We want to sell a floor-standing six-axis robot arm to the integrators who build lines for electric cars. Its first job is bolting battery trays, which people now do with heavy hand-guided tools. It has to carry 175 kg at the flange and reach 3.05 m from its turning axis to the wrist centre. The base should swing at least 150° each way, and the three big joints should manage 80°/s in short moves. Coming from the same side, the flange should return to within 0.1 mm. It works three shifts in an ordinary hall with dust and oil mist, and stands still for about half of each cycle while it tightens.

Include the tightening tool. It does four M8 bolts at once, at the corners of a 286 x 476 mm rectangle, with 13 mm heads, to 25 Nm. The heads can differ in height by 30 mm, and the tool has to find the bolts itself. Customers will also hang their own tools on it, so the flange must be ISO 9409-1-160-11-M12. The floor plates are already in: eight M24 threads on a 405 mm radius, in pairs 8° either side of the diagonals. Our control cabinet with its six 400 V drives exists and stands beside the robot.

If the power fails, nothing may drop. A fitter must be able to free any single joint at the robot, and it has to remember its position through six months in storage. Keep it under 1.7 t with the tool, so that a plant's forklift can place it in one lift. We expect to build 1,500 a year. Price matters, but this is a middle-range machine and not a cheap one: a stopped line costs the customer far more than we could save on a joint.

# The design

**What the brief asks of the joints**

The worst case is 175 kg at the flange with the arm stretched level. From the shoulder axis that is 175 x 9.81 x 2.94 m = 5.0 kNm for the load alone. With the links I estimate up to 13.4 kNm.

1. **Splitting the reach.** The shoulder stands 320 mm ahead of the turning axis. The lower arm is 1,135 mm long, and the forearm runs 1,592.5 mm, 200 mm above the elbow. With the lower arm at its 85° limit that gives 320 + 1,131 + 1,605 = 3,056 mm. I drive the elbow by a motor at the elbow. A parallelogram would put that motor lower, but its rod and pivots would need the space behind the shoulder.

2. **Holding up the shoulder.** The strongest reducer I plan for gives 8.16 kNm rated with its motor, so it can't carry 13.4 kNm.
   - A counterweight 0.6 m behind the shoulder would need 7,400 / (9.81 x 0.6) = 1,260 kg, which breaks the mass limit.
   - A spring balancer does the same work. Four nested springs pull on an ear of the lower arm, 240 mm from the axis, over a 260 mm stroke. The pull grows from 9.5 kN upright to 32 kN at 85°, where its lever is 233 mm: 32 x 0.233, or just over 7.4 kNm.
   - The drive is left with at most about 7.7 kNm.

3. **Drives.** Axes 1 to 3 share one 5.5 kW motor, so there is one spare motor to stock, though each axis has its own pinion. All but axis 4 use bought cycloidal reducers that contain their own main bearings.

| Axis | Needed, kNm | Given, rated / peak, kNm |
|---|---|---|
| 1 | acceleration only | 5.0 / 9.0 |
| 2 | 7.7 | 8.2 / 15 |
| 3 | about 6 | 6.8 / 12.2 |
| 4 | 0.4 | 1.37 / 3.09 |
| 5 | 0.4 | 1.33 / 3.06 |
| 6 | acceleration only, with the load centred | 0.67 / 1.96 |

   Every motor has a spring-applied brake, which closes when the power fails.

**Keeping cables inside moving joints**

4. **Axis 1** has a hollow reducer with a 100 mm cable tube through it. Its motor therefore stands beside the axis and drives a 116-tooth wheel through a 30-tooth pinion.

5. **Axis 4** also needs an open centre. Two spur stages, 16:160 and 13:96, turn a hollow tube on two tapered roller bearings, and the cables twist inside it. The flanks are hobbed and hardened but not ground, so they need backlash: 0.13/144 + 0.10/100/7.38 = 0.00104 rad, or 3.6 arcmin. I chose that for the price: the play shows when the load on the axis changes sides, not when the flange comes back from the same side. Quench, seats and centres can close the output mesh by 0.15 mm, more than its 0.13, and the motor's mesh by all of its 0.10, so the teeth of both must be thinned further and the play summed again.

6. **Wrist.** Shafts through the tube would take the cables' room, so motor 5 sits 360 mm behind its axis, inside the wrist. A single gear pair over that distance, at the same ratio, would need a wheel about 530 mm across in a cheek 262 mm high. A pinion, two idlers and a wheel fit under one cover. The cables cross axis 5 through the other cheek.

7. **Between joints** the harness runs in a hose through the hollow lower arm and over the elbow. No plug carries both 400 V and signals. The tool's 48 V supply and bus cross axis 6 by a slip ring.

**Surviving the end of travel**

8. Axis 1 stops on a replaceable 60 mm steel pin that meets a lug on the base just past 170°. It stays elastic at the drive's peak torque. In a full-speed crash it bends and absorbs about 7.7 kJ. The mouth of its socket can yield locally, so it is inspected afterwards. Axes 2, 3 and 5 have polyurethane buffers on cast posts. Axes 4 and 6 have no hard stop and rely on the controller.

**Tightening four bolts at uneven heights**

9. Four 48 V nutrunners stand at the corners of the bolt rectangle, on a plate at the end of an aluminium column. Each spindle slides 40 mm against its own spring, so each socket finds and follows its own bolt. Flats on the nutrunners' collars take the reaction torque. Two cameras locate the bolts. Dowels place each plate by one hole and one slot, so that their spacing may scatter.

**Remembering and releasing**

10. A recess in the frame holds two boards. One reads the resolvers and counts turns on a 2.6 Ah battery. At an estimated 0.35 mA that lasts 2.6 / 0.00035 = 7,400 h, about ten months. The other releases the brakes, with six guarded buttons, one for each joint.

**Making 1,500 a year**

- **Main structure: ductile iron, sand cast and machined.** Patterns pay at this volume, and cores give hollow links that would take many welds in plate. The shapes need draft, usually 2°, and pads that stand clear of the skin for milling. Typical walls are 9 to 14 mm.
- **Gear and wrist covers: A356, gravity die cast.** Their drafted shapes release from a metal mould, and each has one flat rim to seal.
- **Motor covers: A380, pressure die cast.** Six a robot makes 9,000 a year in two sizes, enough for dies. Walls are 3 mm.
- **Gears: 16MnCr5, turned, hobbed and case-hardened, with ground seats.** Most are shrunk on their shafts.
- **Pins, shafts and rod: 42CrMo4, turned.**
- **Springs: coiled, with ground ends, shot peened and preset.**
- **Plates and flat covers: laser cut** from steel or aluminium, then drilled or milled where they need it.
- **Bought:** motors, reducers, bearings, seals, buffers, clamps, connectors, nutrunners, cameras and the tightening controller.

**Assembly**

1. Screw gearbox 1 to the base and fit the centre wheel. Lower the frame on with its seals and stop pin, then fit the cable tube.
2. Fit gearbox 2 and the lower arm.
3. Build the upper arm on a bench, choosing the shim that preloads the tube's bearings, and hang it on the elbow. Add the wrist.
4. Slide in motors 1 to 4, turning each until its pinion meshes.
5. Mount the balancer. Its rod's eye rests on the guide when unpinned, so the springs are captive. A press on the end plate brings the eye to the arm's bore, and the front shaft slides in unloaded.
6. Fit the connector plate and slip ring, draw in the harness, fit the electronics, close the covers and add the tool.

**Service**

- Each motor comes out with its pinion.
- Gearboxes have oil plugs. Gearbox 1 drains through a hose to the rear plate.
- Reamed seats at each joint take a gauge for calibration.

**Check against the brief**

- **175 kg at 3.05 m:** the reach is met, at 3,056 mm. The load isn't shown: at the worst lean only about 0.46 kNm of 8.16 is spare, on estimated links. Their moment and the springs' scatter must be worked out. As estimated, a full load's centre may stand 0.27 m ahead of the flange.
- **Swing of 150°:** met, 170° each way.
- **80°/s:** top speeds are 100, 90 and 90°/s, but short moves aren't shown. Stretched out with a full load, axis 1 takes about 7.7 x 0.8² / 9.0 = 0.55 rad, or 31°, to reach 80°/s; axes 2 and 3 have to be worked out. At a steady 15 rpm reducers 2 and 3 bear only 0.72 x 8.3 = 6.0 and 0.72 x 6.8 = 4.9 kNm for a full life, so their life has to be worked out with the standstill in each cycle.
- **0.1 mm return:** to be tested. With the wrist bent square, the play of axis 4 is worth 0.00104 x 200 = 0.21 mm at the flange when the load changes sides. Coming from the same side, the teeth end on the same flanks. A full load hanging plumb, 0.47 m below the axis, pulls them off with only 175 x 9.81 x 0.47 x 0.00104 = 0.8 N m, which the friction of the tube's seals and preloaded bearings should hold. That pose is tested first.
- **Four bolts, 25 Nm, 30 mm height difference:** met, with 30 Nm peak and 40 mm of travel. Finding the bolts is to be tested.
- **Flange and floor plates:** met, with eleven M12 threads on a 160 mm circle, and eight 28 mm holes for M24 at 405 mm radius, 8° either side of the diagonals.
- **Control cabinet:** not shown to suit. Motor 2 needs 23 A over a cycle and 43 A at peak, so the drives' ratings have to be asked for.
- **No drop:** every motor has a brake, but that they hold the full load is to be tested. Motor 2's must be ordered for at least 7,700 / 265 = 29 N m.
- **Single-joint release:** met by the buttons while the cabinet is live. With the cabinet dead, or its stop button pressed, the brakes get no 24 V from it, and someone caught by the arm would stay caught. A portable 24 V battery pack of 2 Ah must therefore be kept charged at the robot, with a plug like the cabinet's. It takes that plug's place at the signal socket, so it can't feed back into the cabinet, and supplies the brake board by contacts 11, 13 and 14. Contact 12, the controller's release, stays empty, so each brake still waits for its button. One brake draws 0.5 A, and the pack can hold it open for 2 / 0.5 = 4 h.
- **Six months' memory:** met with a fresh battery, on the estimate of ten in all. It can't be recharged.
- **Under 1.7 t:** met. The pieces add up to about 1,495 kg with tool, and that is the stated mass. It is a sum and not a weighing, so the first robot is weighed.
- **One lift by forklift:** missed. It has no fork pockets, so the forklift needs slings. The frame must get lifting eyes for them, placed round the folded robot's centre of mass. That centre has to be worked out, and with it the size of the eyes and a way for the slings past the balancer and the lower arm.
- **Three shifts, dust and oil mist:** to be tested.
- **Price:** not costed.

**Trade-offs still open**

- At 85° the springs are only about 20 mm from solid, less than EN 13906 advises. Springs and housing must be redrawn with more room, and checked for fatigue.
- The hose at the elbow and the leads of motor 6 bend tighter than usual at the ends of travel. Their clamps must be moved to widen the bends.
- The frame's deck is 82 mm deep under the balancer and may shrink inside, so the first castings are checked by ultrasound.
- With the long tool on, the controller must limit the joints to keep it off the wrist and frame.

**Open points**

The model that follows doesn't have the lifting eyes, the brakes' battery pack, the thinner teeth of axis 4, the balancer's redrawn springs and housing or the moved clamps yet, and they hold up its release.

design.py (build123d, millimetres) builds the pieces and their assembly, and ends with product, the parts list, where each made piece names the folder of its shop programs. Its other words: bodies: what moves as one, the first standing still; joins: how the copies of a body hold; joints: a tree, each at 0 in the pose drawn; stops: copies that meet at the end of a range; loops: pins that close a linkage; couples: gears, screws, belts and cables; springs: their two ends; order: each copy with the way it comes from, and how far; show: about six seconds of the product at work; stands: false if it is held, hung or bolted down; mounted: what a wall, door or bench holds; yearly: how many are made in a year; spec: the ratings, loads, sizes and flows of such a product; drives: what moves each axis; tools: tool points with their payload; harnesses: wires and cables with their ends, holds and runs, cut to length. Part 1 of 5:

FILE: design.py
"""Six-axis industrial robot, 175 kg at 3.05 m, with a four-spindle tightening tool."""

import math
from bisect import bisect
from collections import namedtuple
from functools import cache
from itertools import accumulate

from build123d import *


# Axes. Each link has its own frame: x forward, y to the left, z up, with the origin on its axis.
SHOULDER_X, SHOULDER_Z, ARM, ELBOW_RISE, FOREARM, FLANGE = 320, 780, 1135, 200, 1592.5, 200
POSE = (0, -30, 26, 0, 94, 0)
RANGES = ((-170, 170), (-65, 85), (-180, 70), (-300, 300), (-130, 130), (-360, 360))
SPEEDS = (100, 90, 90, 170, 120, 190)
PAYLOAD = 175

# Fits and threads
DRAFT, LEAD_IN, BEARING_FIT, SLIDING_FIT, SPIGOT_FIT, PILOT_FIT = 2, 1, 0.03, 0.04, 0.14, 0.02
FLOATING_FIT, STOP_FIT, SPOT_FACE = 0.02, 0.4, (23, 2)
SHRINK_FITS = {24: 0.03, 25: 0.03, 32: 0.07, 35: 0.04, 136: 0.09}  # by diameter
PITCH = {3: 0.5, 4: 0.7, 5: 0.8, 6: 1, 8: 1.25, 10: 1.5, 12: 1.75, 16: 2, 24: 3}
CLEARANCE = {3: 3.4, 4: 4.5, 5: 5.5, 6: 6.6, 8: 9, 10: 11, 12: 13.5, 16: 17.5}
HEAD = {3: (5.5, 2.5), 4: (7, 3), 5: (8.5, 4), 6: (10, 5), 8: (13, 6), 10: (16, 8), 12: (18, 10), 16: (24, 14)}  # ISO 4762: head, key
FINE, FIXTURE_D = 1.5, 8
EDGE_BREAK = 0.3  # the rims of the large plates and of the gear cover are chamfered so far; they are drawn square
O_RING, GROOVE_W, GROOVE_DEPTH = 3, 4, 2.3  # the cord is squeezed by 23 %

# Each axis has two reamed calibration seats, one on either side of the joint, that take a gauge at its reference angle
# Axes 2 and 5: in line, for one pin. The others: radial and side by side, for a gauge with two pins.
REFERENCE = (0, -30, 0, 0, 0, 0)
GAUGE_D, GAUGE_DEPTH, GAUGE1_ANGLE, GAUGE2_R, GAUGE2_ANGLE, GAUGE4_X, GAUGE5_X = 6, 10, 14, 228, 48, 640, 138

# Servo motors with brake and resolver
Motor = namedtuple("Motor", "side notch length cover flange pilot square screw shaft shaft_length socket_z socket_d signal_z")
MAIN_MOTOR = Motor(180, 29, 225, 40, 18, 114.3, 141.4, 10, 35, 60, 195, 46, 140)
TUBE_MOTOR = Motor(130, 22, 270, 32, 14, 95, 102.5, 8, 24, 44, 240, 28, 200)
TILT_MOTOR = TUBE_MOTOR._replace(length=200, socket_z=130, socket_d=21, signal_z=160)
DISC_MOTOR = TILT_MOTOR._replace(socket_z=38, signal_z=61)
PILOT_LENGTH, SOCKET_HEIGHT, SIGNAL_PLUG, COVER_WALL, COVER_SEAL = 8, 10, 15, 3, 22

# Cycloidal reducers, measured inward from the output face: case and flange as (diameter, from, to)
Reducer = namedtuple("Reducer", "carrier length bore case flange sink")
REDUCERS = {1: Reducer(390, 120, 150, (430, 10, 115), (480, 42, 70), 20),
            2: Reducer(290, 108, 62, (330, 8, 104), (380, 26, 50), 0),
            3: Reducer(240, 96, 62, (316, 8, 100), None, 20),
            5: Reducer(156, 61, 40, (190, 6, 59), (226, 31, 47), 14),
            6: Reducer(140, 70, 42, (164, 6, 66), (200, 12, 30), 0)}
REDUCER_SEALS = {(1, "carrier"): (157, 120), (2, "carrier"): (216, 0), (3, "carrier"): (218, 0), (6, "carrier"): (90, 0),  # O-ring grooves: diameter, place
                 (2, "case"): (330, 58), (3, "case"): (252, 100), (5, "case"): (190, 22), (6, "case"): (164, 38)}

# Spur gears; backlash is what each gear's teeth are thinned by
Gear = namedtuple("Gear", "module teeth width shift backlash", defaults=(0.1,))
PINION1, WHEEL1 = Gear(2.5, 30, 30, 0), Gear(2.5, 116, 26, 0)
# Axis 4 runs on fixed centres, bored in one set-up. Quench, seats and centres can close its output mesh by 0.15 and its motor mesh by 0.1;
PINION4, LAY_WHEEL = Gear(1.25, 16, 28, 0.3, 0.04), Gear(1.25, 160, 26, -0.3, 0.06)
LAY_PINION, WHEEL4 = Gear(3, 13, 59, 0.3, 0.05), Gear(3, 96, 54, -0.3, 0.08)
PINION5, IDLER, WHEEL5 = Gear(2, 25, 24, 0), Gear(2, 66, 20, 0), Gear(2, 71, 20, 0)
GEAR1_Z, GEAR5_Y, INPUT1_D, INPUT5_D = 274, 162, 136, 25
QUENCH_GROWTH = 0.00075  # gears are drawn as hardened; the hob cuts their teeth thinner by what this growth gives back

# Bearings and seals as (bore, outside, width)
FRONT_BEARING, REAR_BEARING, LAY_BEARING = (140, 210, 45), (130, 200, 45), (25, 52, 15)
LAY_RACE, LAY_RIBS, LAY_END_PLAY = 31.5, (34.7, 43.8, 3), 0.2  # NJ 205: inner raceway; diameters of the inner and outer ribs, and their width; room at the rib
SUPPORT_BEARING, IDLER_BEARING, EYE_BEARING = (100, 140, 20), (20, 47, 14), (40, 80, 28)
PINION_BEARING, IDLER_WASHER, PRELOAD_SHIM, WIPER = (17, 25, 16), (8.4, 23, 4), (130, 160, 2), (56, 66, 7)
MAIN_SEAL, TUBE_SEAL, FRONT_SEAL, REAR_SEAL = (430, 470, 15), (112, 140, 13), (180, 210, 15), (80, 100, 10)

# Base
BASE_TOP, BASE_LIFT, BOX_TOP, BOX_BACK, FOOT_T = 200, 4, 190, -624, 45
BASE_PROFILE = [(0, BASE_LIFT), (362, BASE_LIFT), (358, 122), (350, 130), (336, 131), (280, 194), (266, 196), (264, BASE_TOP), (0, BASE_TOP)]
BASE_ROOM = [(0, -10), (349, -10), (346, 108), (336, 120), (282, 122), (274, 130), (272, 158), (264, 166), (0, 166)]
BOX_PLAN = [(-240, 214), (-366, 214), (-440, 295), (-568, 295), (BOX_BACK + 4, 240)]
BOX_ROOM = [(-240, 199), (-374, 199), (-448, 280), (-560, 280), (BOX_BACK + 20, 232)]
BOX_COVER = [(-378, 216), (-444, 286), (-564, 286), (BOX_BACK + 12, 236)]
BOX_X, BOX_WALL, PANEL_Z, PANEL, PANEL_T, SHEET = -495, 12, 100, (420, 150), 5, 3
FOOT_PLAN, FOOT_TIP = [(318, 122), (408, 122)], 524
GUSSET, GUSSET_AT, GUSSET_T = (328, 402, 348, 127), 104, 24  # from, to at the foot, to at the top, top
POCKET_ANGLES = [side * (22.5 + 15 * k) for side in (1, -1) for k in range(8)]
POCKET_R, POCKET_W, POCKET_FLOOR = 288, 48, 136
ANCHOR_R, ANCHOR_SPREAD, ANCHOR_D = 405, 8, 28  # for eight M24 x 100 and two locating sleeves
POWER_Y, SIGNAL_Y, PROCESS_Y, FIELD_Y, DRAIN_Y = 0, 110, -110, -160, 160  # on the connector plate
POWER_INSERT, ROUND_INSERT, LARGE_SOCKET, SMALL_SOCKET = 22, 18, 25, 16
DRAIN_AT, DRAIN_THREAD, DRAIN_STUB, DRAIN_LENGTH = (206, 200), 10, 5.5, 22  # port under gearbox 1 as radius and angle, and its hose fitting
STOP_LUG, STOP_LUG_X, STOP_LUG_TOP, STOP_BED, STOP_BED_Z = (94, 48), -319, 224, (116, 170), 146  # the lug, and the thickened roof that it stands on
NOTCH_X, NOTCH_W, NOTCH_FLOOR = 264, 104, 56  # the stop pin drops out through this notch

# Frame
SKIRT_Z, SEAT1_Z, DECK_Z, DECK_T, PAD = 206, 270, 360, 40, 4
DRUM_PROFILE = [(0, SKIRT_Z), (256, SKIRT_Z), (256, 278), (261, 283), (261, 330), (0, 330)]
DECK_PLAN = [(276, 0), (268, -116), (50, -322), (-130, -322), (-345, -345), (-345, 60), (-232, 246), (-40, 274), (90, 268), (268, 118)]
RING_R, RING_IN, RING_OUT = 215, -100, 35
NECK_ROWS = [(335, 128, 256, -108, 130, 4, 0), (420, 126, 316, -102, 124, 4, 0), (520, 124, 404, -96, 96, 4, 0),
             (620, 126, 470, -92, 50, 4, 0), (700, 132, 498, -90, 24, 4, 0), (780, 140, 504, -88, 22, 4, 0)]
BUTTRESS_ROWS = [(335, 0, 214, 76, 212, 6, 144), (555, 2, 236, 70, 210, 6, 140), (640, 26, 232, 30, 160, 4, 95),
                 (760, 80, 208, -30, 75, 3.5, 22), (860, 135, 200, -60, 20, 3, -20)]
FRAME_WALL = 14
BAY_X, BAY_Y, BAY_Z, BAY_SIZE, BAY_RIM, BAY_COVER_T = 110, 225, 462, (212, 186), 18, 6  # electronics recess
GLAND_AT, DECK_ENTRY_RISE = (58, 66, 526), 60
# The deck is solid from the carrier's seat to the drum where the balancer pulls on it, and three ribs carry its overhang
DECK_ROOT_Z, DECK_ROOT_ANGLES, DECK_RIB_T = 274, (165, 198, 231, 264), 28
DECK_RIBS = [(197, 352), (213, 402), (226, 368)]  # angle, and radius of the tip
# The stop pin bears the drive's peak torque elastically. Stretched out with the rated load at full speed, links and drive bring 7.7 kJ:
# the pin then yields at 29 kN m, or 260 kN on the lug, bends by 15 degrees, and is renewed.
STOP_R, STOP_Z, STOP_D, STOP_LENGTH, STOP_COLLAR, STOP_TIP, STOP_CONE = 296, 336, 60, 136, (47, 4), (44, 30), 16
STOP_BOSS, STOP_BOSS_Z = (58, -44, 68), (312, 484)  # radius round the pin, then place and radius of its root; bottom and top
STOP_SOCKET, STOP_MOUTH, STOP_GROOVE, STOP_SCREW_Z, STOP_SLEEVE = 120, 78, (54, 14), 430, (43, 54)  # the elastic sleeve is stretched over the collar
FRAME_GUSSET = [(226, -134, 350), (272, -106, 515)]  # its edge at the deck and at the dampers' ledge
# The lower arm's ear meets the rear buffer and its lug the front one, within a degree of the range's ends. Even iron on iron, the balancer has 5 mm left.
DAMPER2_R, DAMPER2_ANGLES, SHOULDER_POST, SHOULDER_WALL, STOP2_LEAN = 248, (283, 304), (60, 40), 12, 85.5
LEDGE_PLAN, LEDGE_T = [(200, 266), (284, 272), (292, 293), (288, 313), (200, 320)], 48  # radius and angle about axis 2
SHELF, SHELF_WEB = (430, 514, 574, 596), 18  # from and to in x, then in z
DAMPER_POST, WRIST_POST, POST_DRAFT, DAMPER_WALL = (42, 48), (25, 25), 1.5, 5  # cast stop posts as (diameter at the top, height), under elastic caps
CABLE_TUBE_BORE, CABLE_TUBE_FLANGE, CABLE_TUBE_LENGTH, CABLE_TUBE_FLARE = 100, (190, 12), 204, 10  # the harness enters by the flared mouth
OIL_ROOM2_R, DRAIN2_Y, DRAIN2_BOSS = 169, 68, 38  # gearbox 2 drains from the floor of its oil room, through a boss that crosses the neck
HOSE_AT, HOSE_ANGLE = (112, -190), -63

# Balancer: x runs from the trunnions to the rod's eye.
TRUNNION_X, BALANCER_Y, TRUNNION_Z, EAR_R = -370, -190, 635, 240
CAN_BACK, CAN_NOSE, CAN_BOSS, CAN_BORE, CAN_FLATS = -124, 372, 196, 326, 356
CAN_PROFILE = [(0, CAN_BACK), (188, CAN_BACK), (188, -88), (175, -78), (175, 326), (170, 338), (158, 343), (150, 345), (147, 362), (140, 368), (116, 369), (114, CAN_NOSE), (0, CAN_NOSE)]
PISTON_AT, PISTON_T, PISTON_D, PISTON_HUB, SPRING_PLAY = -100, 14, 316, 32, 1
Coil = namedtuple("Coil", "wire outer active free hand seat step")
# Nested springs of alternate hands, with closed and ground ends: 9.5 kN together with the arm upright, 32 kN at full stroke.
# Each is centred by a recess of the housing (seat) and by a step of the piston
SPRINGS = {"Outer spring": Coil(24, 314, 4.2, 538, "right", 330, 0), "Middle spring": Coil(20, 256, 5.6, 561, "left", 340, 8),
           "Inner spring": Coil(17, 206, 7, 538, "right", 348, 15), "Core spring": Coil(14, 162, 9, 522, "left", 354, 21)}
INNER_SEAT = SPRINGS["Core spring"].seat
ROD_HEAD, ROD_KEY, STUD_LENGTH, STUD_IN_ROD = (72, 10), (19, 14), 70, 40
ROD_D, ROD_THREAD, EYE_R, EYE_W, EYE_NECK, BUSH = 56, 24, 54, 40, 72, (66, 40)
GUIDE_D, GUIDE_T, GUIDE_PILOT, GUIDE_LENGTH, END_PLATE_T = 224, 18, 100, 160, 15
# Unpinned, the rod comes in until the eye's shoulder lies on the guide, 3 mm past dead centre: the springs are then captive, and the end plate carries nothing.
# To fit or draw the front shaft, a press on the end plate's four M10 pushes the rod's head through the port, with 9.5 kN if the arm is upright
EYE_SHOULDER, WIPER_SINK, PRESS_PORT, PRESS_PCD, PORT_COVER_D = (84, 14), 1, 50, 110, 136
CLEVIS, EAR_IN, EAR_OUT, EAR_END_R = 52, -112, -254, 48
CRADLE_IN, CRADLE_OUT, CRADLE_X, CRADLE_W, CRADLE_T, CRADLE_R = 200, 245, 84, 112, 44, 60
TRUNNION_BEARING_Y, CRADLE_Z = 206, DECK_Z - PAD - 3
TRUNNION_FLOAT, CLEVIS_BOSS, FRONT_SHAFT_HEAD = 0.3, (54, 4), 60

# Lower arm: rows run up the arm; across is outward (-y), high is forward (x).
HUB2_Y, HUB3_Y, HUB2_R, HUB3_R, HUB2_T, HUB3_T, POCKET2_D, POCKET3_D = -110, -250, 200, 168, 26, 44, 322, 302
ARM_ROWS = [(-190, 124, 302, -190, 190, 6, 0), (20, 124, 314, -188, 191, 6, 0), (200, 128, 392, -150, 186, 5, 0), (400, 158, 420, -116, 178, 4.5, 0),
            (680, 208, 432, -106, 166, 4.5, 0), (900, 250, 430, -122, 154, 4.5, 0), (1115, 262, 380, -163, 164, 6, 0), (1300, 262, 374, -165, 165, 6, 0)]
ARM_ENDS = dict(start=(190, 78), end=(165, 52))
ARM_ROOM = [(70, 146, 322, -130, 135, 4, 0), (200, 144, 379, -136, 172, 5, 0), (400, 170, 409, -105, 167, 4.5, 0), (680, 220, 421, -95, 155, 4.5, 0),
            (880, 262, 419, -108, 143, 4.5, 0), (965, 299, 404, -100, 112, 4, 0), (1060, 301, 380, -95, 100, 4, 0)]
ARM_CLAMP_X, ARM_CLAMPS_Z, ARM_CLAMP_Y, ARM_BOSS_Y = 44, (410, 870), -396, -436
ARM_STUDS = [(105, -402, 250), (105, -428, 560)]  # small tapped bosses on the outer face
STOP2_LUG, STOP2_LUG_Y = [(170, 0), (270, 0), (270, 34), (170, 96)], (-108, -160)  # outward along the face that meets the front buffer, and behind it
DAMPER3_R, DAMPER3_ANGLES = 215, (-5, 75)

# Arm housing: rows run along axis 4.
CASE_BACK, CASE_FLOOR, CASE_FRONT, CASE_R, CASE_END_R, CASE_WALL, LID_T = -252, -163, -140, 182, 98, 24, 26
LID_SCREW_INSET, LID_GROOVE_INSET = 8.5, 16.5  # 5.5 of machined land lies inside the groove
BARREL_ROWS = [(-152, -142, 135, -132, 132, 2.3, 0), (-90, -140, 122, -104, 122, 2.6, 0), (60, -138, 108, -102, 110, 3, 0), (200, -128, 106, -102, 107, 2.8, 0),
               (340, -108, 105, -104, 105, 2.1, 0), (520, -104, 104, -104, 104, 2, 0), (612, -108, 108, -108, 108, 2, 0)]
BARREL_WALL, COLLAR_X, BOSS3_Y, BOSS3_R, MOTOR3_Y = 9, 676, -150, 160, -108
COLLAR_PROFILE = [(0, 590), (104, 590), (118, 606), (121, 666), (115, COLLAR_X), (0, COLLAR_X)]
WEB_PLAN = [(-120, -60), (130, -85), (245, -48), (250, 170), (90, 245), (-135, 235)]
RIB_TOP, TOP_CLAMP_X, SIDE_CLAMP, RACK_Y = 336, 205, (218, 118), -118
RIDGE, COLLAR_PAD, COLLAR_THREADS = [(250, 30, 322), (604, 14, 313)], 128, (130, 155)  # ridge as (x, half width, top)
RACK_X, RACK_Z, RACK, RACK_PLATE_T, MODULES = 435, 222, (312, 204, 200), 12, 6

# Arm tube and extender
SHAFT_BACK, SHAFT_FRONT, EXTENDER_R, EXTENDER_WALL, WRIST_R = -270, 716, 90, 10, 114
WHEEL4_BORE, WHEEL4_PILOT, WHEEL4_WEB, WHEEL4_POCKET, SHAFT_SPIGOT, WRIST_SPIGOT = 84, 6, 20, 244, 104, 176
WHEEL4_SEAT = CASE_FLOOR - PRELOAD_SHIM[2] - WHEEL4_PILOT  # the shim is chosen to preload the tapered bearings
TUBE_SCREW_RECESS = (162, 13)  # turned seat of the screws' heads as (diameter, width)
WRIST_SCREW_GROOVE = (183, 4)  # a turned groove faces the twelve screw seats
HATCH_X, HATCH_Y, HATCH, TUBE_CLAMP_X = 855, 94, (170, 96), 865
OUTLET_X, OUTLET_ANGLE, INLET_X = 765, 232, -490

# Wrist: the origin is the wrist centre.
WRIST_BACK, FORK, FORK_BACK, CHEEK_RIGHT, CHEEK_LEFT, WRIST_WALL = -545, 104, -262, -130, 158, 12
CHEEK, MOTOR5_Y = (131, -395, 100), 140  # radius at the axis, centre and radius of the rear end
WRIST_ROWS = [(WRIST_BACK + 20, -113, 113, -112, 112, 2, 0), (-480, -114, 116, -111, 111, 2, 0), (-420, -120, 138, -111, 111, 2.6, 0),
              (-330, -124, 152, -119, 119, 3.6, 0), (-240, -124, 152, -125, 125, 4.2, 0), (-120, -122, 150, -116, 116, 4.2, 0)]
WRIST_ROOM = [(-470, -100, 104, -100, 100, 2, 0), (-420, -108, 126, -101, 101, 2.7, 0), (-330, -110, 138, -109, 109, 4, 0), (-276, -110, 138, -113, 113, 4.4, 0)]
RIGHT_DOME, LEFT_DOME = [(0, 0), (14, 3), (30, 13), (46, 34), (58, 68)], [(0, 0), (14, 1), (28, 6), (37, 16), (42, 30)]  # height, inset
RIGHT_DOME_ROOM, LEFT_DOME_ROOM = [(-1, 21), (14, 22), (28, 26), (42, 42), (53, 70)], [(-1, 21), (14, 22), (27, 24), (33, 28), (37, 36)]
DAMPER5_AT = [(-143, 35), (-143, -35)]
SHIELD_X, SHIELD, SHIELD_T, SHIELD_LIP, SHIELD_ANGLE = -215, (185, 110), 1.5, 16, 45

# Tilt housing and tool disc
TILT_W, TILT_EAR_R, TILT_LEFT_IN, TILT_RIGHT_IN, MOTOR6_X, NOSE_X, SEAT5_Y, SLEEVE_Y = 101, 86, 69, -83, 48, 145, 97, -98
TILT_ROWS = [(MOTOR6_X + 4, -98, 98, -80, 80, 4.5, 0), (95, -98, 98, -93, 93, 2.7, 0), (128, -98, 98, -98, 98, 2, 0)]
SLEEVE_BORE, SLEEVE_LENGTH, SUPPORT_FLOAT = 72, 36, 1.5  # the support bearing's outer ring floats
TILT_PORT_X, TILT_PORT_Z, TAPER_PLUG = 88, 87, (12, 10)  # fill and drain of gearbox 6
DISC_D, DISC_T, DISC_RECESS, DISC_PCD, DISC_DOWEL = 200, 25, 100, 160, 12  # tool flange after ISO 9409-1-160-11-M12

# Tightening tool: z runs from the flange to the sockets, x across the robot.
SWIVEL_T, SWIVEL_D, SWIVEL_HUB, SWIVEL_ARM, SWIVEL_ENTRY = 25, 220, 186, 102, 115
CAMERA_PLATE, CAMERA_PLATE_T = (760, 200), 12
COLUMN, COLUMN_BORE, COLUMN_SCREWS, SPINDLE_PLATE_Z, SPINDLE_PLATE_T = 64, 42, 46, 472, 10
COLUMN_SLOT, COLUMN_SLOT_Z, COLUMN_SLOT_R, COLUMN_CORNERS = (30, 16, 110), 345, 7, (3, 10)  # wide, narrow, long
SPINDLES, SPINDLE_TIP_R, SPINDLE_WAIST = (286, 476), 44, (128, 238)
RUNNER_D, RUNNER_LENGTH, RUNNER_NOSE, RUNNER_PLUG, RUNNER_PLUG_LENGTH, SOCKET_TIP = 52, 402, (30, 105), 52, 30, 810
CAMERA_X, CAMERA_BAR, CAMERA, CAMERA_Z, CAMERA_SOCKET = 250, (20, 45, 170), (45, 50, 200), 80, 170
# Each spindle slides in the hexagon of a driven sleeve. Its spring pushes it out with 17 N, and with 48 N when it has given way fully
SPINDLE_TRAVEL, SPINDLE_D, SPINDLE_HEX, SPINDLE_HEAD, SPINDLE_STOP, SPINDLE_END = 40, 16, 13, (18, 6), 25, 158
DRIVE_D, DRIVE_BACK, DRIVE_FLANGE, DRIVE_HEX, SPINDLE_SPRING = 22, -90, (28, 6), 20, (1.4, 15, 125)  # the spring as wire, outside and free length
RUNNER_COLLAR = (36, 32, 9.5)  # diameter, across its two flats, length; the flats take the reaction torque
PLATE_DOWEL, PLATE_DOWELS, COLUMN_DOWEL, COLUMN_DOWELS, DOWEL_SEAT = (8, 20), [(0, 60), (0, -60)], (5, 20), [(26.5, 0), (-26.5, 0)], 11
LID_DOWEL, LID_DOWEL_SEAT = (8, 24), 14
DOWEL_TRAVEL = 1  # a dowel's slot is so much longer than the dowel is thick

# Boards
BOARD_T, SMB, SMB_AT, SMB_POST, BRAKE_BOARD, BRAKE_AT, BRAKE_POST = 1.6, (160, 84), -28, 30, (160, 48), 46, 10
BUTTONS = [(-55 + 22 * k, 12) for k in range(6)]
BATTERY, BATTERY_AT, BATTERY_LID, BUTTON_HOLE = (52, 30, 15), (-30, -28), (112, 64), 9
GUARD, GUARD_SLOT = (184, 32), (156, 18)

# Cable holders as (bore, rise above the foot, screw)
Holder = namedtuple("Holder", "bore rise screw")
HOSE_D, BASE_BUNDLE, TUBE_BUNDLE, BRANCH_BUNDLE, WRIST_BUNDLE, BAY_BUNDLE = 43, 29, 18, 22, 13, 22
HOSE = "conduit 32"
HOSE_SADDLE, BASE_SADDLE, TUBE_SADDLE = Holder(HOSE_D, 44, 8), Holder(BASE_BUNDLE, 44, 8), Holder(TUBE_BUNDLE, 26, 6)
BRANCH_SADDLE, WRIST_SADDLE = Holder(BRANCH_BUNDLE, 26, 6), Holder(WRIST_BUNDLE, 17, 6)
ARM_POST, TUBE_POST = Holder(HOSE_D, 46, 8), Holder(TUBE_BUNDLE, HATCH_Y, 6)


# Planes named for the way that they face.
def up(z, x=0, y=0):
    return Plane((x, y, z), (1, 0, 0), (0, 0, 1))


def down(z, x=0, y=0):
    return Plane((x, y, z), (1, 0, 0), (0, 0, -1))


def left(y, x=0, z=0):
    return Plane((x, y, z), (1, 0, 0), (0, 1, 0))


def right(y, x=0, z=0):
    return Plane((x, y, z), (1, 0, 0), (0, -1, 0))


def front(x, y=0, z=0):
    return Plane((x, y, z), (0, 1, 0), (1, 0, 0))


def back(x, y=0, z=0):
    return Plane((x, y, z), (0, 1, 0), (-1, 0, 0))


def radial(r, angle, z):
    return Plane((*polar(r, angle), z), (0, 0, 1), (*polar(1, angle), 0))


def polar(r, angle):
    return r * math.cos(math.radians(angle)), r * math.sin(math.radians(angle))


def circle_of(pcd, count, first=0):
    return [polar(pcd / 2, first + 360 * k / count) for k in range(count)]


def corners(w, h, x=0, y=0):
    return [(x + i * w / 2, y + j * h / 2) for i, j in ((1, 1), (-1, 1), (-1, -1), (1, -1))]


def both_sides(half):
    return [*half, *((x, -y) for x, y in reversed(half) if y)]


# Sketches
def outline(points, radius=0, plane=Plane.XY):
    """A polygon with rounded corners."""
    turn = sum(a[0] * b[1] - a[1] * b[0] for a, b in zip(points, [*points[1:], points[0]]))
    with BuildSketch(plane) as sketch:
        Polygon(*(points if turn > 0 else points[::-1]), align=None)
        if radius:
            fillet(sketch.vertices(), radius)
    return sketch.sketch


def oblong(plane, w, h, radius=0):
    return outline(corners(w, h), radius, plane)


def disc(plane, d, hole=0, spots=((0, 0),)):
    with BuildSketch(plane) as sketch:
        with Locations(*spots):
            Circle(d / 2)
            if hole:
                Circle(hole / 2, mode=Mode.SUBTRACT)
    return sketch.sketch


def slotted(plane, length, width):
    with BuildSketch(plane) as sketch:
        SlotOverall(length, width)
    return sketch.sketch


def pear(plane, r, x, end_r):
    """A circle at the origin and one at x, joined by their tangents."""
    way = math.copysign(1, x)
    c = (r - end_r) / x
    s = math.sqrt(1 - c * c)
    with BuildSketch(plane) as sketch:
        with BuildLine():
            ThreePointArc((r * c, way * r * s), (-way * r, 0), (r * c, -way * r * s))
            Line((r * c, -way * r * s), (x + end_r * c, -way * end_r * s))
            ThreePointArc((x + end_r * c, -way * end_r * s), (x + way * end_r, 0), (x + end_r * c, way * end_r * s))
            Line((x + end_r * c, way * end_r * s), (r * c, way * r * s))
        make_face()
    return sketch.sketch


def octagon(plane, side, corner, radius=3):
    a, b = side / 2, side / 2 - corner
    return outline(both_sides([(a, b), (b, a), (-b, a), (-a, b)]), radius, plane)


def turn(profile, plane=Plane.XY, mode=Mode.ADD):
    """Revolves points (radius, height) about the plane's normal."""
    half = Plane(plane.origin, plane.x_dir, -plane.y_dir)
    return revolve(outline(profile, plane=half), Axis(plane.origin, plane.z_dir), mode=mode)


# Sculpted bodies
def section(x, y0, y1, z0, z1, n, mid, slope):
    """The outline across X at x: y0 to y1 wide at height mid, z0 to z1 high, n its fullness. Both halves lean in from mid by the draft."""
    y, half, edges = (y0 + y1) / 2, (y1 - y0) / 2, []
    for high in (z1 - mid, z0 - mid):
        lean = min(slope * abs(high), 0.6 * half)
        turns = [k * math.pi / 400 for k in range(401)]
        rise = [abs(math.sin(t)) ** (2 / n) if 0 < k < 400 else 0 for k, t in enumerate(turns)]
        fine = [Vector(x, y + (half - lean * r) * math.copysign(abs(math.cos(t)) ** (2 / n), math.cos(t)), mid + high * r) for t, r in zip(turns, rise)]
        run = [0, *accumulate((b - a).length for a, b in zip(fine, fine[1:]))]
        spots = [(bisect(run, s := run[-1] * k / 12) - 1, s) for k in range(1, 12)]
        points = [fine[0], *(fine[i] + (fine[i + 1] - fine[i]) * ((s - run[i]) / (run[i + 1] - run[i])) for i, s in spots), fine[-1]]
        ways = [Vector(0, -lean, way * high).normalized() * (run[-1] / 12) for way in (1, -1)]
        edges.append(Edge.make_spline(points, ways, parameters=list(range(13)), scale=False))
    return Wire(edges)


def barrel_end(row, depth, slant):
    """Rows that close an end as a barrel about Y, whose outer face slants in toward the tip."""
    x, y0, y1, z0, z1, n, mid = row
    shares = (0.12, 0.2, 0.3, 0.4, 0.5, 0.6, 0.7, 0.8, 0.87, 0.93, 0.97, 0.99, 1)
    return [(x + depth * (1 - (out := math.sqrt(1 - f * f))), y0, y1 - slant * out, mid + (z0 - mid) * f, mid + (z1 - mid) * f, n, mid) for f in shares]


def even(rows):
    """Rows at even steps, on curves that pass through the given ones without overshooting."""
    steps = [math.hypot(b[0] - a[0], max(abs(v - u) for u, v in zip(a[1:5], b[1:5]))) for a, b in zip(rows, rows[1:])]
    rates = [[(v - u) / h for u, v in zip(a, b)] for a, b, h in zip(rows, rows[1:], steps)]
    slopes = [rates[0], *([2 * p * q / (p + q) if p * q > 0 else 0 for p, q in zip(a, b)] for a, b in zip(rates, rates[1:])), rates[-1]]
    out, count = [], min(max(round(sum(steps) / 40), 8), 44)
    for i in range(count):
        s, k = i * sum(steps) / (count - 1), 0
        while k < len(steps) - 1 and s > steps[k]:
            s, k = s - steps[k], k + 1
        t, h = s / steps[k], steps[k]
        out.append([(1 + 2 * t) * (1 - t) ** 2 * a + t * (1 - t) ** 2 * h * p + t * t * (3 - 2 * t) * b + t * t * (t - 1) * h * q
                    for a, b, p, q in zip(rows[k], rows[k + 1], slopes[k], slopes[k + 1])])
    return out


def body(rows, at=Plane.XY, start=None, end=None):
    """A smooth solid along the plane's X through rows (x, y0, y1, z0, z1, n, mid); start and end: (radius, slant) of a barrel there."""
    if start:
        rows = [*barrel_end(rows[0], *start), *rows[1:]]
    if end:
        rows = [*rows[:-1], *barrel_end(rows[-1], -end[0], end[1])[::-1]]
    return Solid.make_loft([at * section(*row, math.tan(math.radians(DRAFT))) for row in even(rows)])


def inside(rows, wall):
    return [(x, y0 + wall, y1 - wall, z0 + wall, z1 - wall, n, mid) for x, y0, y1, z0, z1, n, mid in rows]


def eased(profile, edge=0.5):
    """A turned profile with its outside corners chamfered."""
    way = sum(a[0] * b[1] - a[1] * b[0] for a, b in zip(profile, [*profile[1:], profile[0]]))
    points = []
    for a, b, c in zip([profile[-1], *profile], profile, [*profile[1:], profile[0]]):
        u, v = Vector(*b) - Vector(*a), Vector(*c) - Vector(*b)
        if b[0] and abs(u.dot(v)) < 1e-6 and u.cross(v).Z * way > 0 and min(u.length, v.length) > 2.2 * edge:
            points += [tuple(Vector(*b) - u.normalized() * edge)[:2], tuple(Vector(*b) + v.normalized() * edge)[:2]]
        else:
            points.append(b)
    return points


def sleeve(bore, outside, length, start=0):
    return [(bore / 2, start), (outside / 2, start), (outside / 2, start + length), (bore / 2, start + length)]


def around_pear(r, x, end_r, inset, nose, flank, tail):
    """Screw places inside a pear's rim: at angles round its nose, at shares of each flank, and at angles round its tail."""
    way, c = math.copysign(1, x), (r - end_r) / x
    s = math.sqrt(1 - c * c)
    half = [(-way * u, v) for u, v in (polar(r - inset, a) for a in nose)]
    half += [(t * x + (size := r - inset + t * (end_r - r)) * c, size * s) for t in flank]
    half += [(x + way * u, v) for u, v in (polar(end_r - inset, a) for a in tail)]
    return both_sides(half)


# Gears
def centres(a, b):
    return a.module * (a.teeth + b.teeth) / 2


def tip(gear):
    return gear.module * (gear.teeth / 2 + 1 + gear.shift)


def tooth_gaps(gear, plane):
    """All that the hob takes from a blank: involute gaps of 20 degrees, with a tooth on +x."""
    pressure, pitch_r = math.radians(20), gear.module * gear.teeth / 2
    base_r, root_r, top = pitch_r * math.cos(pressure), tip(gear) - 2.25 * gear.module, tip(gear) + 0.1 * gear.module
    involute = lambda angle: math.tan(angle) - angle
    thick = gear.module * (math.pi / 2 + 2 * gear.shift * math.tan(pressure)) - gear.backlash
    half = lambda r: math.degrees(thick / 2 / pitch_r + involute(pressure) - involute(math.acos(min(base_r / r, 1))))
    radii = [root_r + (top - root_r) * k / 4 for k in range(5)]
    edges, step = [], 360 / gear.teeth
    for k in range(gear.teeth):
        rise, fall = ([Vector(*polar(r, k * step + side * half(r))) for r in radii] for side in (-1, 1))
        edges += [Edge.make_spline(rise), Edge.make_line(rise[-1], fall[-1]), Edge.make_spline(fall[::-1]),
                  Edge.make_line(fall[0], polar(root_r, (k + 1) * step - half(root_r)))]
    return plane * Face(Wire.make_circle(top + 2), [Wire(edges)])


# Machined features. Each stands on a plane that faces the tool.
Flat = namedtuple("Flat", "name plane shape sizes")
Bore = namedtuple("Bore", "name plane d depth hole fit", defaults=(0, True))
Holes = namedtuple("Holes", "name plane spots d depth kind pitch", defaults=("drill", 0))
Groove = namedtuple("Groove", "name plane shape sizes")
Slot = namedtuple("Slot", "name plane length width depth")
Bolting = namedtuple("Bolting", "link plane spots m length grip standard", defaults=("ISO4762",))


def thread_depth(bolting):
    return bolting.length - bolting.grip + 2 * PITCH[bolting.m]


def tapped(name, depth=None, plane=None):
    """The threads that a set of screws goes into."""
    bolting = BOLTS[name]
    return Holes(name, plane or bolting.plane, bolting.spots, bolting.m, depth or thread_depth(bolting), "tap", PITCH[bolting.m])


def passing(name, plane=Plane.XY, above=0, seat=0):
    """The holes that a set of screws passes through, with a counterbore of diameter seat where metal stands above the heads."""
    bolting = BOLTS[name]
    top = plane.offset(bolting.grip + above)
    kind = "countersink" if bolting.standard == "ISO10642" else "drill"
    holes = [Holes(name, top, bolting.spots, CLEARANCE[bolting.m], bolting.grip + above + 1, kind)]
    return holes + [Holes(f"{name} seat", top, bolting.spots, seat or HEAD[bolting.m][0] + 2, above, "flat")] * bool(above)


def housed(bearing):
    """Diameter and depth of the bore that grips a bearing's outer ring."""
    return bearing[1] - BEARING_FIT, bearing[2]


def floating(bearing):
    """Diameter of the bore in which a bearing's outer ring can slide."""
    return bearing[1] + FLOATING_FIT


def gauge_seat(plane, depth=GAUGE_DEPTH, spot=(0, 0)):
    return Holes("Calibration seat", plane, [spot], GAUGE_D, depth, "ream")


def journal(bearing):
    """Radius of the seat that grips a bearing's inner ring."""
    return (bearing[0] + BEARING_FIT) / 2


def fixture(plane, spots, depth):  # holes that screw a casting to its fixture
    return Holes("Fixture hole", plane, spots, FIXTURE_D, depth, "fixture")


def threaded(name, plane, spots, d, depth):
    return Holes(name, plane, spots, d, depth, "tap", FINE)


def sunk_head(clearance):
    return next(2.24 * m for m, d in CLEARANCE.items() if d == clearance)


def cutter(cut):
    """What a bore or hole takes away, as a turned profile."""
    r, floor = cut.d / 2, -cut.depth
    if isinstance(cut, Bore):
        mouth = [(r + LEAD_IN, 0), (r, -LEAD_IN)] if cut.fit else [(r, 0)]
        return [(0, 0), *mouth, (r, floor), (0, floor)]
    if cut.kind == "tap":
        core = r - cut.pitch / 2
        return [(0, 0), (r, 0), (r, floor), (core, floor), (core, floor - 2 * cut.pitch), (0, floor - 2 * cut.pitch - 0.6 * core)]
    if cut.kind == "countersink":
        rim = sunk_head(cut.d) / 2
        return [(0, 0), (rim, 0), (r, r - rim), (r, floor), (0, floor)]
    return [(0, 0), (r, 0), (r, floor), (0, floor - (0 if cut.kind in ("flat", "bore") else 0.6 * r))]


def enclosed(groove, more=0):
    """The face inside the middle line of an O-ring groove, grown by so much."""
    a, b, c = groove.sizes
    return pear(groove.plane, a + more, b, c + more) if groove.shape == "pear" else oblong(groove.plane, a + 2 * more, b + 2 * more, c + more)


def pear_groove(r, x, end_r, inset):
    return Groove("O-ring groove", down(0), "pear", (r - inset, x, end_r - inset))


def machine(cuts):
    """Cuts the grooves, slots, bores and holes of a list into the part that is being built."""
    for cut in cuts:
        if isinstance(cut, Groove):
            extrude(enclosed(cut, GROOVE_W / 2) - enclosed(cut, -GROOVE_W / 2), GROOVE_DEPTH, dir=-cut.plane.z_dir, mode=Mode.SUBTRACT)
        elif isinstance(cut, Slot):
            extrude(slotted(cut.plane, cut.length, cut.width), -cut.depth, mode=Mode.SUBTRACT)
        elif not isinstance(cut, Flat):
            tool = turn(cutter(cut), mode=Mode.PRIVATE)
            with Locations(*(cut.plane.location * Pos(*spot) for spot in getattr(cut, "spots", CENTRE))):
                add(tool, mode=Mode.SUBTRACT)


# Seats of the units, each in the frame of the link that carries it
CENTRE = [(0, 0)]
MOTOR1_ANGLE = 143
MOTOR1_AT = polar(centres(PINION1, WHEEL1), MOTOR1_ANGLE)
LAY_Y = centres(LAY_PINION, WHEEL4)
MOTOR4_Y = LAY_Y + centres(PINION4, LAY_WHEEL)
IDLERS_X = (-centres(WHEEL5, IDLER), -centres(WHEEL5, IDLER) - centres(IDLER, IDLER))
MOTOR5_X = IDLERS_X[1] - centres(IDLER, PINION5)
GEAR_CASE = (CASE_R, MOTOR4_Y, CASE_END_R)
MOTORS = {1: MAIN_MOTOR, 2: MAIN_MOTOR, 3: MAIN_MOTOR, 4: TUBE_MOTOR, 5: TILT_MOTOR, 6: DISC_MOTOR}
MOTOR_LINKS = {1: "frame", 2: "frame", 3: "arm housing", 4: "arm housing", 5: "wrist", 6: "tilt"}
MOTOR_SEATS = {1: Plane((*MOTOR1_AT, DECK_Z), (*polar(1, MOTOR1_ANGLE - 90), 0), (0, 0, 1)), 2: Plane((SHOULDER_X, RING_OUT, SHOULDER_Z), (-1, 0, 0), (0, 1, 0)),
               3: left(MOTOR3_Y), 4: Plane((CASE_FRONT, MOTOR4_Y, ELBOW_RISE), (0, 0, -1), (1, 0, 0)),
               5: Plane((MOTOR5_X, MOTOR5_Y, 0), (-1, 0, 0), (0, -1, 0)), 6: Plane((MOTOR6_X, 0, 0), (0, -1, 0), (-1, 0, 0))}
REDUCER_LINKS = {1: "frame", 2: "frame", 3: "arm housing", 5: "wrist", 6: "tilt"}
REDUCER_SEATS = {1: down(SEAT1_Z), 2: left(HUB2_Y, SHOULDER_X, SHOULDER_Z), 3: right(BOSS3_Y), 5: left(SEAT5_Y), 6: back(FLANGE - DISC_T)}
CASE_PILOT = {axis: unit.case[0] + PILOT_FIT for axis, unit in REDUCERS.items()}
CARRIER_PILOT = {axis: unit.carrier + PILOT_FIT for axis, unit in REDUCERS.items()}
PANEL_SEAT = Plane((BOX_BACK, 0, PANEL_Z), (0, -1, 0), (-1, 0, 0))
BAY_SEAT = Plane((BAY_X, BAY_Y, BAY_Z), (-1, 0, 0), (0, 1, 0))
BATTERY_SEAT, EARTH_SEAT = BAY_SEAT.offset(BAY_COVER_T), up(28, -540, -170)
SMB_SEAT = Plane((BAY_X, BAY_Y - SMB_POST, BAY_Z + SMB_AT), (1, 0, 0), (0, -1, 0))
BRAKE_SEAT = Plane((BAY_X, BAY_Y - BRAKE_POST, BAY_Z + BRAKE_AT), (1, 0, 0), (0, -1, 0))
DRAIN2_SEAT = left(DRAIN2_Y, SHOULDER_X, SHOULDER_Z - OIL_ROOM2_R + 7)
GLAND_SEAT = Plane(GLAND_AT, (1, 0, 0), (0, -1, 0))
LID_SEAT, RACK_SEAT = back(CASE_BACK, 0, ELBOW_RISE), right(RACK_Y, RACK_X, RACK_Z)
HATCH_SEAT = left(HATCH_Y, HATCH_X)
OUTLET_SEAT = Plane((OUTLET_X, *polar(EXTENDER_R + 3, OUTLET_ANGLE)), (1, 0, 0), (0, *polar(1, OUTLET_ANGLE)))
INLET_SEAT = Plane((INLET_X, *polar(WRIST_R + 2, OUTLET_ANGLE)), (-1, 0, 0), (0, *polar(1, OUTLET_ANGLE)))
DAMPER5_SEAT = right(FORK - WRIST_POST[1])
EXTENDER_END = FOREARM + WRIST_BACK
COLUMN_Z = SWIVEL_T + CAMERA_PLATE_T

# Seats of the cable holders; the cable runs along each one's x.
BASE_CLAMP = up(28, -435)
DECK_CLAMP = Plane((*HOSE_AT, DECK_Z - PAD), (*polar(1, HOSE_ANGLE), 0), (0, 0, 1))
BRANCH_CLAMP = Plane((-22, 246, DECK_Z - PAD), (0, 1, 0), (0, 0, 1))
ARM_CLAMPS = [Plane((ARM_CLAMP_X, ARM_CLAMP_Y, z), (0, 0, 1), (0, 1, 0)) for z in ARM_CLAMPS_Z]
TOP_CLAMP = Plane((TOP_CLAMP_X, -30, RIB_TOP), (0, 1, 0), (0, 0, 1))
FLANK_CLAMP = Plane((*SIDE_CLAMP, ELBOW_RISE + 20), (0, 0, -1), (0, 1, 0))
LID_CLAMP = Plane((CASE_BACK - LID_T, 122, ELBOW_RISE - 78), (0, -0.6, 0.8), (-1, 0, 0))
TUBE_CLAMP = right(HATCH_Y, TUBE_CLAMP_X)
WRIST_CLAMP = right(CHEEK_RIGHT - SHIELD_T, SHIELD_X)
HOLDER_FOOT, HOLDER_W, ENTRY_T, ENTRY_LENGTH = 8, 26, 8, 26

# The balancer is shortest with the lower arm upright.
DEAD_CENTRE = math.degrees(math.atan2(SHOULDER_Z - TRUNNION_Z, SHOULDER_X - TRUNNION_X))
EAR_X, EAR_Z = polar(EAR_R, 180 + DEAD_CENTRE)
PIN_SEAT = BALANCER_Y + CLEVIS / 2 + 20


def balancer_at(lean):
    """Length from trunnions to eye, and slope, with the lower arm leaning so far forward."""
    u, v = polar(EAR_R, 180 + DEAD_CENTRE - lean)
    run, rise = SHOULDER_X + u - TRUNNION_X, SHOULDER_Z + v - TRUNNION_Z
    return math.hypot(run, rise), math.degrees(math.atan2(rise, run))


SHORTEST = balancer_at(0)[0]
STROKE = balancer_at(POSE[1])[0] - SHORTEST


def saddle_spots(holder):
    return [(0, side * (holder.bore / 2 + 7 + holder.screw)) for side in (1, -1)]


def post_spots(holder):
    return [(0, side * (holder.bore / 2 + 1)) for side in (1, -1)]


def saddle_bolting(link, seat, holder, under=0):
    return Bolting(link, seat.offset(-under), saddle_spots(holder), holder.screw, 20, HOLDER_FOOT + under)


def flipped(plane):
    return Plane(plane.origin, plane.x_dir, -plane.z_dir)


def cover_spots(motor):
    return circle_of(motor.side - 15, 4)


def board_spots(size, y=0):
    return corners(size[0] - 12, size[1] - 12, 0, y) + [(0, y + size[1] / 2 - 6), (0, y - size[1] / 2 + 6)]


CHEEK_SCREWS = around_pear(*CHEEK, 8, (28, 84), (0.42, 0.84), (38,))
POST_SPOTS = board_spots(SMB, SMB_AT) + board_spots(BRAKE_BOARD, BRAKE_AT)
GUARD_AT = BRAKE_AT + BUTTONS[0][1]
LID_DOWELS = around_pear(*GEAR_CASE, LID_SCREW_INSET, (), (0.5,), ())
SHAFT_DOWEL, WRIST_DOWEL, TOOL_DOWEL = [(70, 0)], [(102, 0)], [(0, DISC_PCD / 2)]

# Every set of screws: the link, the face that is tapped, places on it, thread, length and grip.
# All but the earth screw go in with threadlocker, which also seals threads and heads that reach an oil room; it is not listed as a join
BOLTS = {
    "Base cover screw": Bolting("base", up(BOX_TOP, BOX_X), corners(196, 400) + [(0, 266), (0, -266)], 6, 12, SHEET),
    "Connector plate screw": Bolting("base", PANEL_SEAT, corners(396, 126) + [(0, 63), (0, -63)], 6, 16, PANEL_T),
    "Power socket screw": Bolting("base", PANEL_SEAT.offset(PANEL_T), corners(130, 32, -POWER_Y), 4, 10, 5),
    "Earth screw": Bolting("base", EARTH_SEAT, CENTRE, 6, 12, 1),
    "Base clamp screw": saddle_bolting("base", BASE_CLAMP, BASE_SADDLE),
    "Gearbox 1 case screw": Bolting("base", up(BASE_TOP), circle_of(456, 16, 11.25), 12, 50, 28),
    "Gearbox 1 carrier screw": Bolting("frame", down(SEAT1_Z), [polar(174, 45 + 120 * k + 15 * j) for k in range(3) for j in range(-2, 3)], 16, 130, 100),
    "Cable tube screw": Bolting("frame", down(SEAT1_Z - REDUCERS[1].length), circle_of(172, 8), 6, 25, CABLE_TUBE_FLANGE[1]),
    "Stop pin screw": Bolting("frame", front(STOP_R + STOP_BOSS[0], 0, STOP_SCREW_Z), CENTRE, 12, 30, STOP_GROOVE[0] / 2 + 30 - STOP_BOSS[0], "ISO4026"),
    "Deck entry screw": Bolting("frame", up(DECK_Z - PAD), [polar(88, a) for a in (20, 200)], 6, 20, ENTRY_T),
    "Deck clamp screw": saddle_bolting("frame", DECK_CLAMP, HOSE_SADDLE),
    "Branch clamp screw": saddle_bolting("frame", BRANCH_CLAMP, BRANCH_SADDLE),
    "Gearbox 2 case screw": Bolting("frame", right(HUB2_Y + 50, SHOULDER_X, SHOULDER_Z), circle_of(356, 16, 11.25), 12, 45, 24),
    "Cradle screw": Bolting("frame", up(CRADLE_Z, TRUNNION_X + CRADLE_X, BALANCER_Y), corners(56, 230) + corners(56, 80)[1:3], 16, 55, 26),
    "Shoulder damper screw": Bolting("frame", right(RING_IN - SHOULDER_POST[1], SHOULDER_X, SHOULDER_Z), [polar(DAMPER2_R, a) for a in DAMPER2_ANGLES], 8, 16, DAMPER_WALL),
    "Electronics cover screw": Bolting("frame", BAY_SEAT, corners(BAY_SIZE[0] - 14, 120) + [(0, side * (BAY_SIZE[1] / 2 - 7)) for side in (1, -1)], 6, 16, BAY_COVER_T),
    "Board post screw": Bolting("frame", BAY_SEAT, POST_SPOTS, 3, 10, BAY_COVER_T),
    "Measurement board screw": Bolting("frame", SMB_SEAT, board_spots(SMB), 3, 6, BOARD_T),
    "Brake board screw": Bolting("frame", BRAKE_SEAT, board_spots(BRAKE_BOARD), 3, 6, BOARD_T),
    "Battery lid screw": Bolting("frame", BATTERY_SEAT, corners(BATTERY_LID[0] - 14, 0, *BATTERY_AT)[:2], 4, 8, SHEET),
    "Battery screw": Bolting("frame", BATTERY_SEAT, corners(BATTERY[0] + 8, 0, *BATTERY_AT)[:2], 3, 8, SHEET),
    "Button guard screw": Bolting("frame", BATTERY_SEAT, corners(GUARD[0] - 12, 0, 0, GUARD_AT)[:2], 4, 12, BAY_COVER_T),
    "Trunnion screw left": Bolting("balancer", left(CAN_BOSS - 10), CENTRE, 16, 75, 53),
    "Trunnion screw right": Bolting("balancer", right(10 - CAN_BOSS), CENTRE, 16, 75, 53),
    "Guide screw": Bolting("balancer", front(CAN_NOSE), circle_of(150, 6), 10, 20, 7),
    "End plate screw": Bolting("balancer", back(CAN_BACK), circle_of(351, 8, 22.5), 10, 35, END_PLATE_T),
    "Port cover screw": Bolting("balancer", back(CAN_BACK - END_PLATE_T), circle_of(PRESS_PCD, 4, 45), 10, 16, SHEET),

    "Front shaft screw": Bolting("lower arm", right(PIN_SEAT, EAR_X, EAR_Z), CENTRE, 16, 75, 46),
    "Gearbox 2 carrier screw": Bolting("lower arm", right(HUB2_Y), circle_of(250, 20, 9), 16, 50, HUB2_T - 1),
    "Gearbox 3 case screw": Bolting("lower arm", right(HUB3_Y, 0, ARM), circle_of(276, 20, 9), 12, 70, HUB3_T - 1),
    "Lower clamp screw": Bolting("lower arm", flipped(ARM_CLAMPS[0]), post_spots(ARM_POST), 8, 45, 32),
    "Upper clamp screw": Bolting("lower arm", flipped(ARM_CLAMPS[1]), post_spots(ARM_POST), 8, 45, 32),
    "Gearbox 3 carrier screw": Bolting("arm housing", right(BOSS3_Y), circle_of(180, 12), 16, 100, 76),
    "Elbow damper screw": Bolting("arm housing", right(-CASE_R - DAMPER_POST[1]), [polar(DAMPER3_R, a) for a in DAMPER3_ANGLES], 8, 16, DAMPER_WALL),
    "Gear cover screw": Bolting("arm housing", LID_SEAT, around_pear(*GEAR_CASE, LID_SCREW_INSET, (22, 66, 106), (0.36, 0.8), (36,)), 8, 25, 10),
    "Rear entry screw": Bolting("arm housing", LID_SEAT.offset(LID_T), circle_of(116, 3, 90), 6, 20, ENTRY_T),
    "Cover clamp screw": saddle_bolting("arm housing", LID_CLAMP, TUBE_SADDLE),
    "Top clamp screw": saddle_bolting("arm housing", TOP_CLAMP, HOSE_SADDLE),
    "Flank clamp screw": saddle_bolting("arm housing", FLANK_CLAMP, HOSE_SADDLE),
    "Rack plate screw": Bolting("arm housing", RACK_SEAT, corners(170, 56, 0, ELBOW_RISE - RACK_Z), 8, 25, RACK_PLATE_T, "ISO10642"),
    "Rack screw": Bolting("arm housing", RACK_SEAT.offset(RACK_PLATE_T), corners(280, RACK[1] + 24), 8, 16, 4),
    "Tube wheel screw": Bolting("forearm", back(WHEEL4_SEAT), circle_of(106, 14), 12, 40, WHEEL4_WEB),
    "Extender screw": Bolting("forearm", front(SHAFT_FRONT), circle_of(138, 10, 18), 12, 45, 23),
    "Hatch screw": Bolting("forearm", HATCH_SEAT, corners(HATCH[0] - 20, HATCH[1] - 20), 6, 12, SHEET),
    "Tube clamp screw": Bolting("forearm", flipped(TUBE_CLAMP), post_spots(TUBE_POST), 6, 16, SHEET),
    "Wrist screw": Bolting("wrist", back(WRIST_BACK), circle_of(204, 12, 15), 12, 50, 30),
    "Gearbox 5 case screw": Bolting("wrist", left(SEAT5_Y + 31), circle_of(208, 12, 15), 8, 30, 16),
    "Idler screw": Bolting("wrist", left(CHEEK_LEFT - 6), [(x, 0) for x in IDLERS_X], 8, 45, 27 + IDLER_WASHER[2]),
    "Wrist cover screw": Bolting("wrist", right(CHEEK_RIGHT), CHEEK_SCREWS, 6, 20, 8),
    "Gear 5 cover screw": Bolting("wrist", left(CHEEK_LEFT), CHEEK_SCREWS, 6, 20, 8),
    "Wrist clamp screw": saddle_bolting("wrist", WRIST_CLAMP, WRIST_SADDLE, SHIELD_T),
    "Gearbox 5 carrier screw": Bolting("tilt", left(SEAT5_Y), circle_of(116, 8, 22.5), 12, 65, 47),
    "Support sleeve screw": Bolting("tilt", right(SLEEVE_Y), circle_of(86, 6), 6, 45, SLEEVE_LENGTH),
    "Gearbox 6 case screw": Bolting("tilt", front(NOSE_X), circle_of(182, 12, 15), 8, 35, 18),
    "Swivel arm screw": Bolting("tilt", down(-SWIVEL_ARM, 130), CENTRE, 6, 35, 26),
    "Gearbox 6 carrier screw": Bolting("tool", up(-DISC_T), circle_of(122, 12, 15), 8, 25, 12),
    "Tool screw": Bolting("tool", up(0), circle_of(DISC_PCD, 6), 12, 55, COLUMN_Z),
    "Column head screw": Bolting("tool", down(COLUMN_Z), corners(COLUMN_SCREWS, COLUMN_SCREWS), 8, 30, CAMERA_PLATE_T, "ISO10642"),
    "Column foot screw": Bolting("tool", up(SPINDLE_PLATE_Z), corners(COLUMN_SCREWS, COLUMN_SCREWS), 8, 30, SPINDLE_PLATE_T),
    "Camera bar screw": Bolting("tool", down(COLUMN_Z), corners(2 * CAMERA_X, 24), 6, 25, CAMERA_PLATE_T, "ISO10642"),
    "Camera screw left": Bolting("tool", back(CAMERA_X + 10, 0, 150), [(0, 30), (0, -30)], 5, 30, CAMERA_BAR[0]),
    "Camera screw right": Bolting("tool", front(-CAMERA_X - 10, 0, 150), [(0, 30), (0, -30)], 5, 30, CAMERA_BAR[0]),
    "Parking fork screw": Bolting("tool", left(COLUMN / 2, 0, COLUMN_Z + 60), corners(COLUMN_SCREWS, 0)[:2], 6, 30, 18),
}
for _axis, _motor in MOTORS.items():
    BOLTS[f"Motor {_axis} screw"] = Bolting(MOTOR_LINKS[_axis], MOTOR_SEATS[_axis], corners(_motor.square, _motor.square), _motor.screw, (40, 40, 35, 30, 30, 25)[_axis - 1], _motor.flange)
    BOLTS[f"Motor {_axis} cover screw"] = Bolting(MOTOR_LINKS[_axis], MOTOR_SEATS[_axis].offset(_motor.length), cover_spots(_motor), 5, _motor.cover // 5 * 5 + 10, _motor.cover)

# Oil plugs M16 x 1.5 on spot faces: link, cast face, places. They also serve for level and venting; gearbox 1 drains by a hose to the connector plate
OIL_PLUGS = {"Gearbox 1 plug": ("frame", up(DECK_Z - PAD), [(-122, -26), (10, -224)]),
             "Gearbox 2 plug": ("frame", left(RING_OUT - PAD, SHOULDER_X, SHOULDER_Z), [(0, -140)]),
             "Gearbox 2 drain plug": ("frame", DRAIN2_SEAT, CENTRE),
             "Gearbox 3 plug": ("lower arm", right(HUB3_Y - HUB3_T, 0, ARM), [(60, 60), (-60, -60)]),
             "Gearbox 4 plug": ("arm housing", LID_SEAT.offset(LID_T), [(0, 128), (0, -128)]),
             "Gearbox 5 plug": ("wrist", left(CHEEK_LEFT + LEFT_DOME[-1][0]), [(-60, 80), (-60, -80)])}
TILT_PORTS = [up(TILT_PORT_Z, TILT_PORT_X), down(-TILT_PORT_Z, TILT_PORT_X, 24)]
PLUG_D, PLUG_LENGTH, ELBOW_THREAD, GLAND_THREAD = 16, 12, 20, 32


def oil_holes(name, depth, plane=None):
    face, spots = plane or OIL_PLUGS[name][1], OIL_PLUGS[name][2]
    return [Holes(f"{name} seat", face, spots, *SPOT_FACE, "flat"), threaded(name, face, spots, PLUG_D, depth)]


def motor_cuts(axis, wall, depth=None, hole=None):
    motor, seat = MOTORS[axis], MOTOR_SEATS[axis]
    return [Flat(f"Motor {axis} seat", seat, "pad", (motor.side, motor.side)), Bore(f"Motor {axis} pilot", seat, motor.pilot, wall, hole or motor.pilot), tapped(f"Motor {axis} screw", depth)]
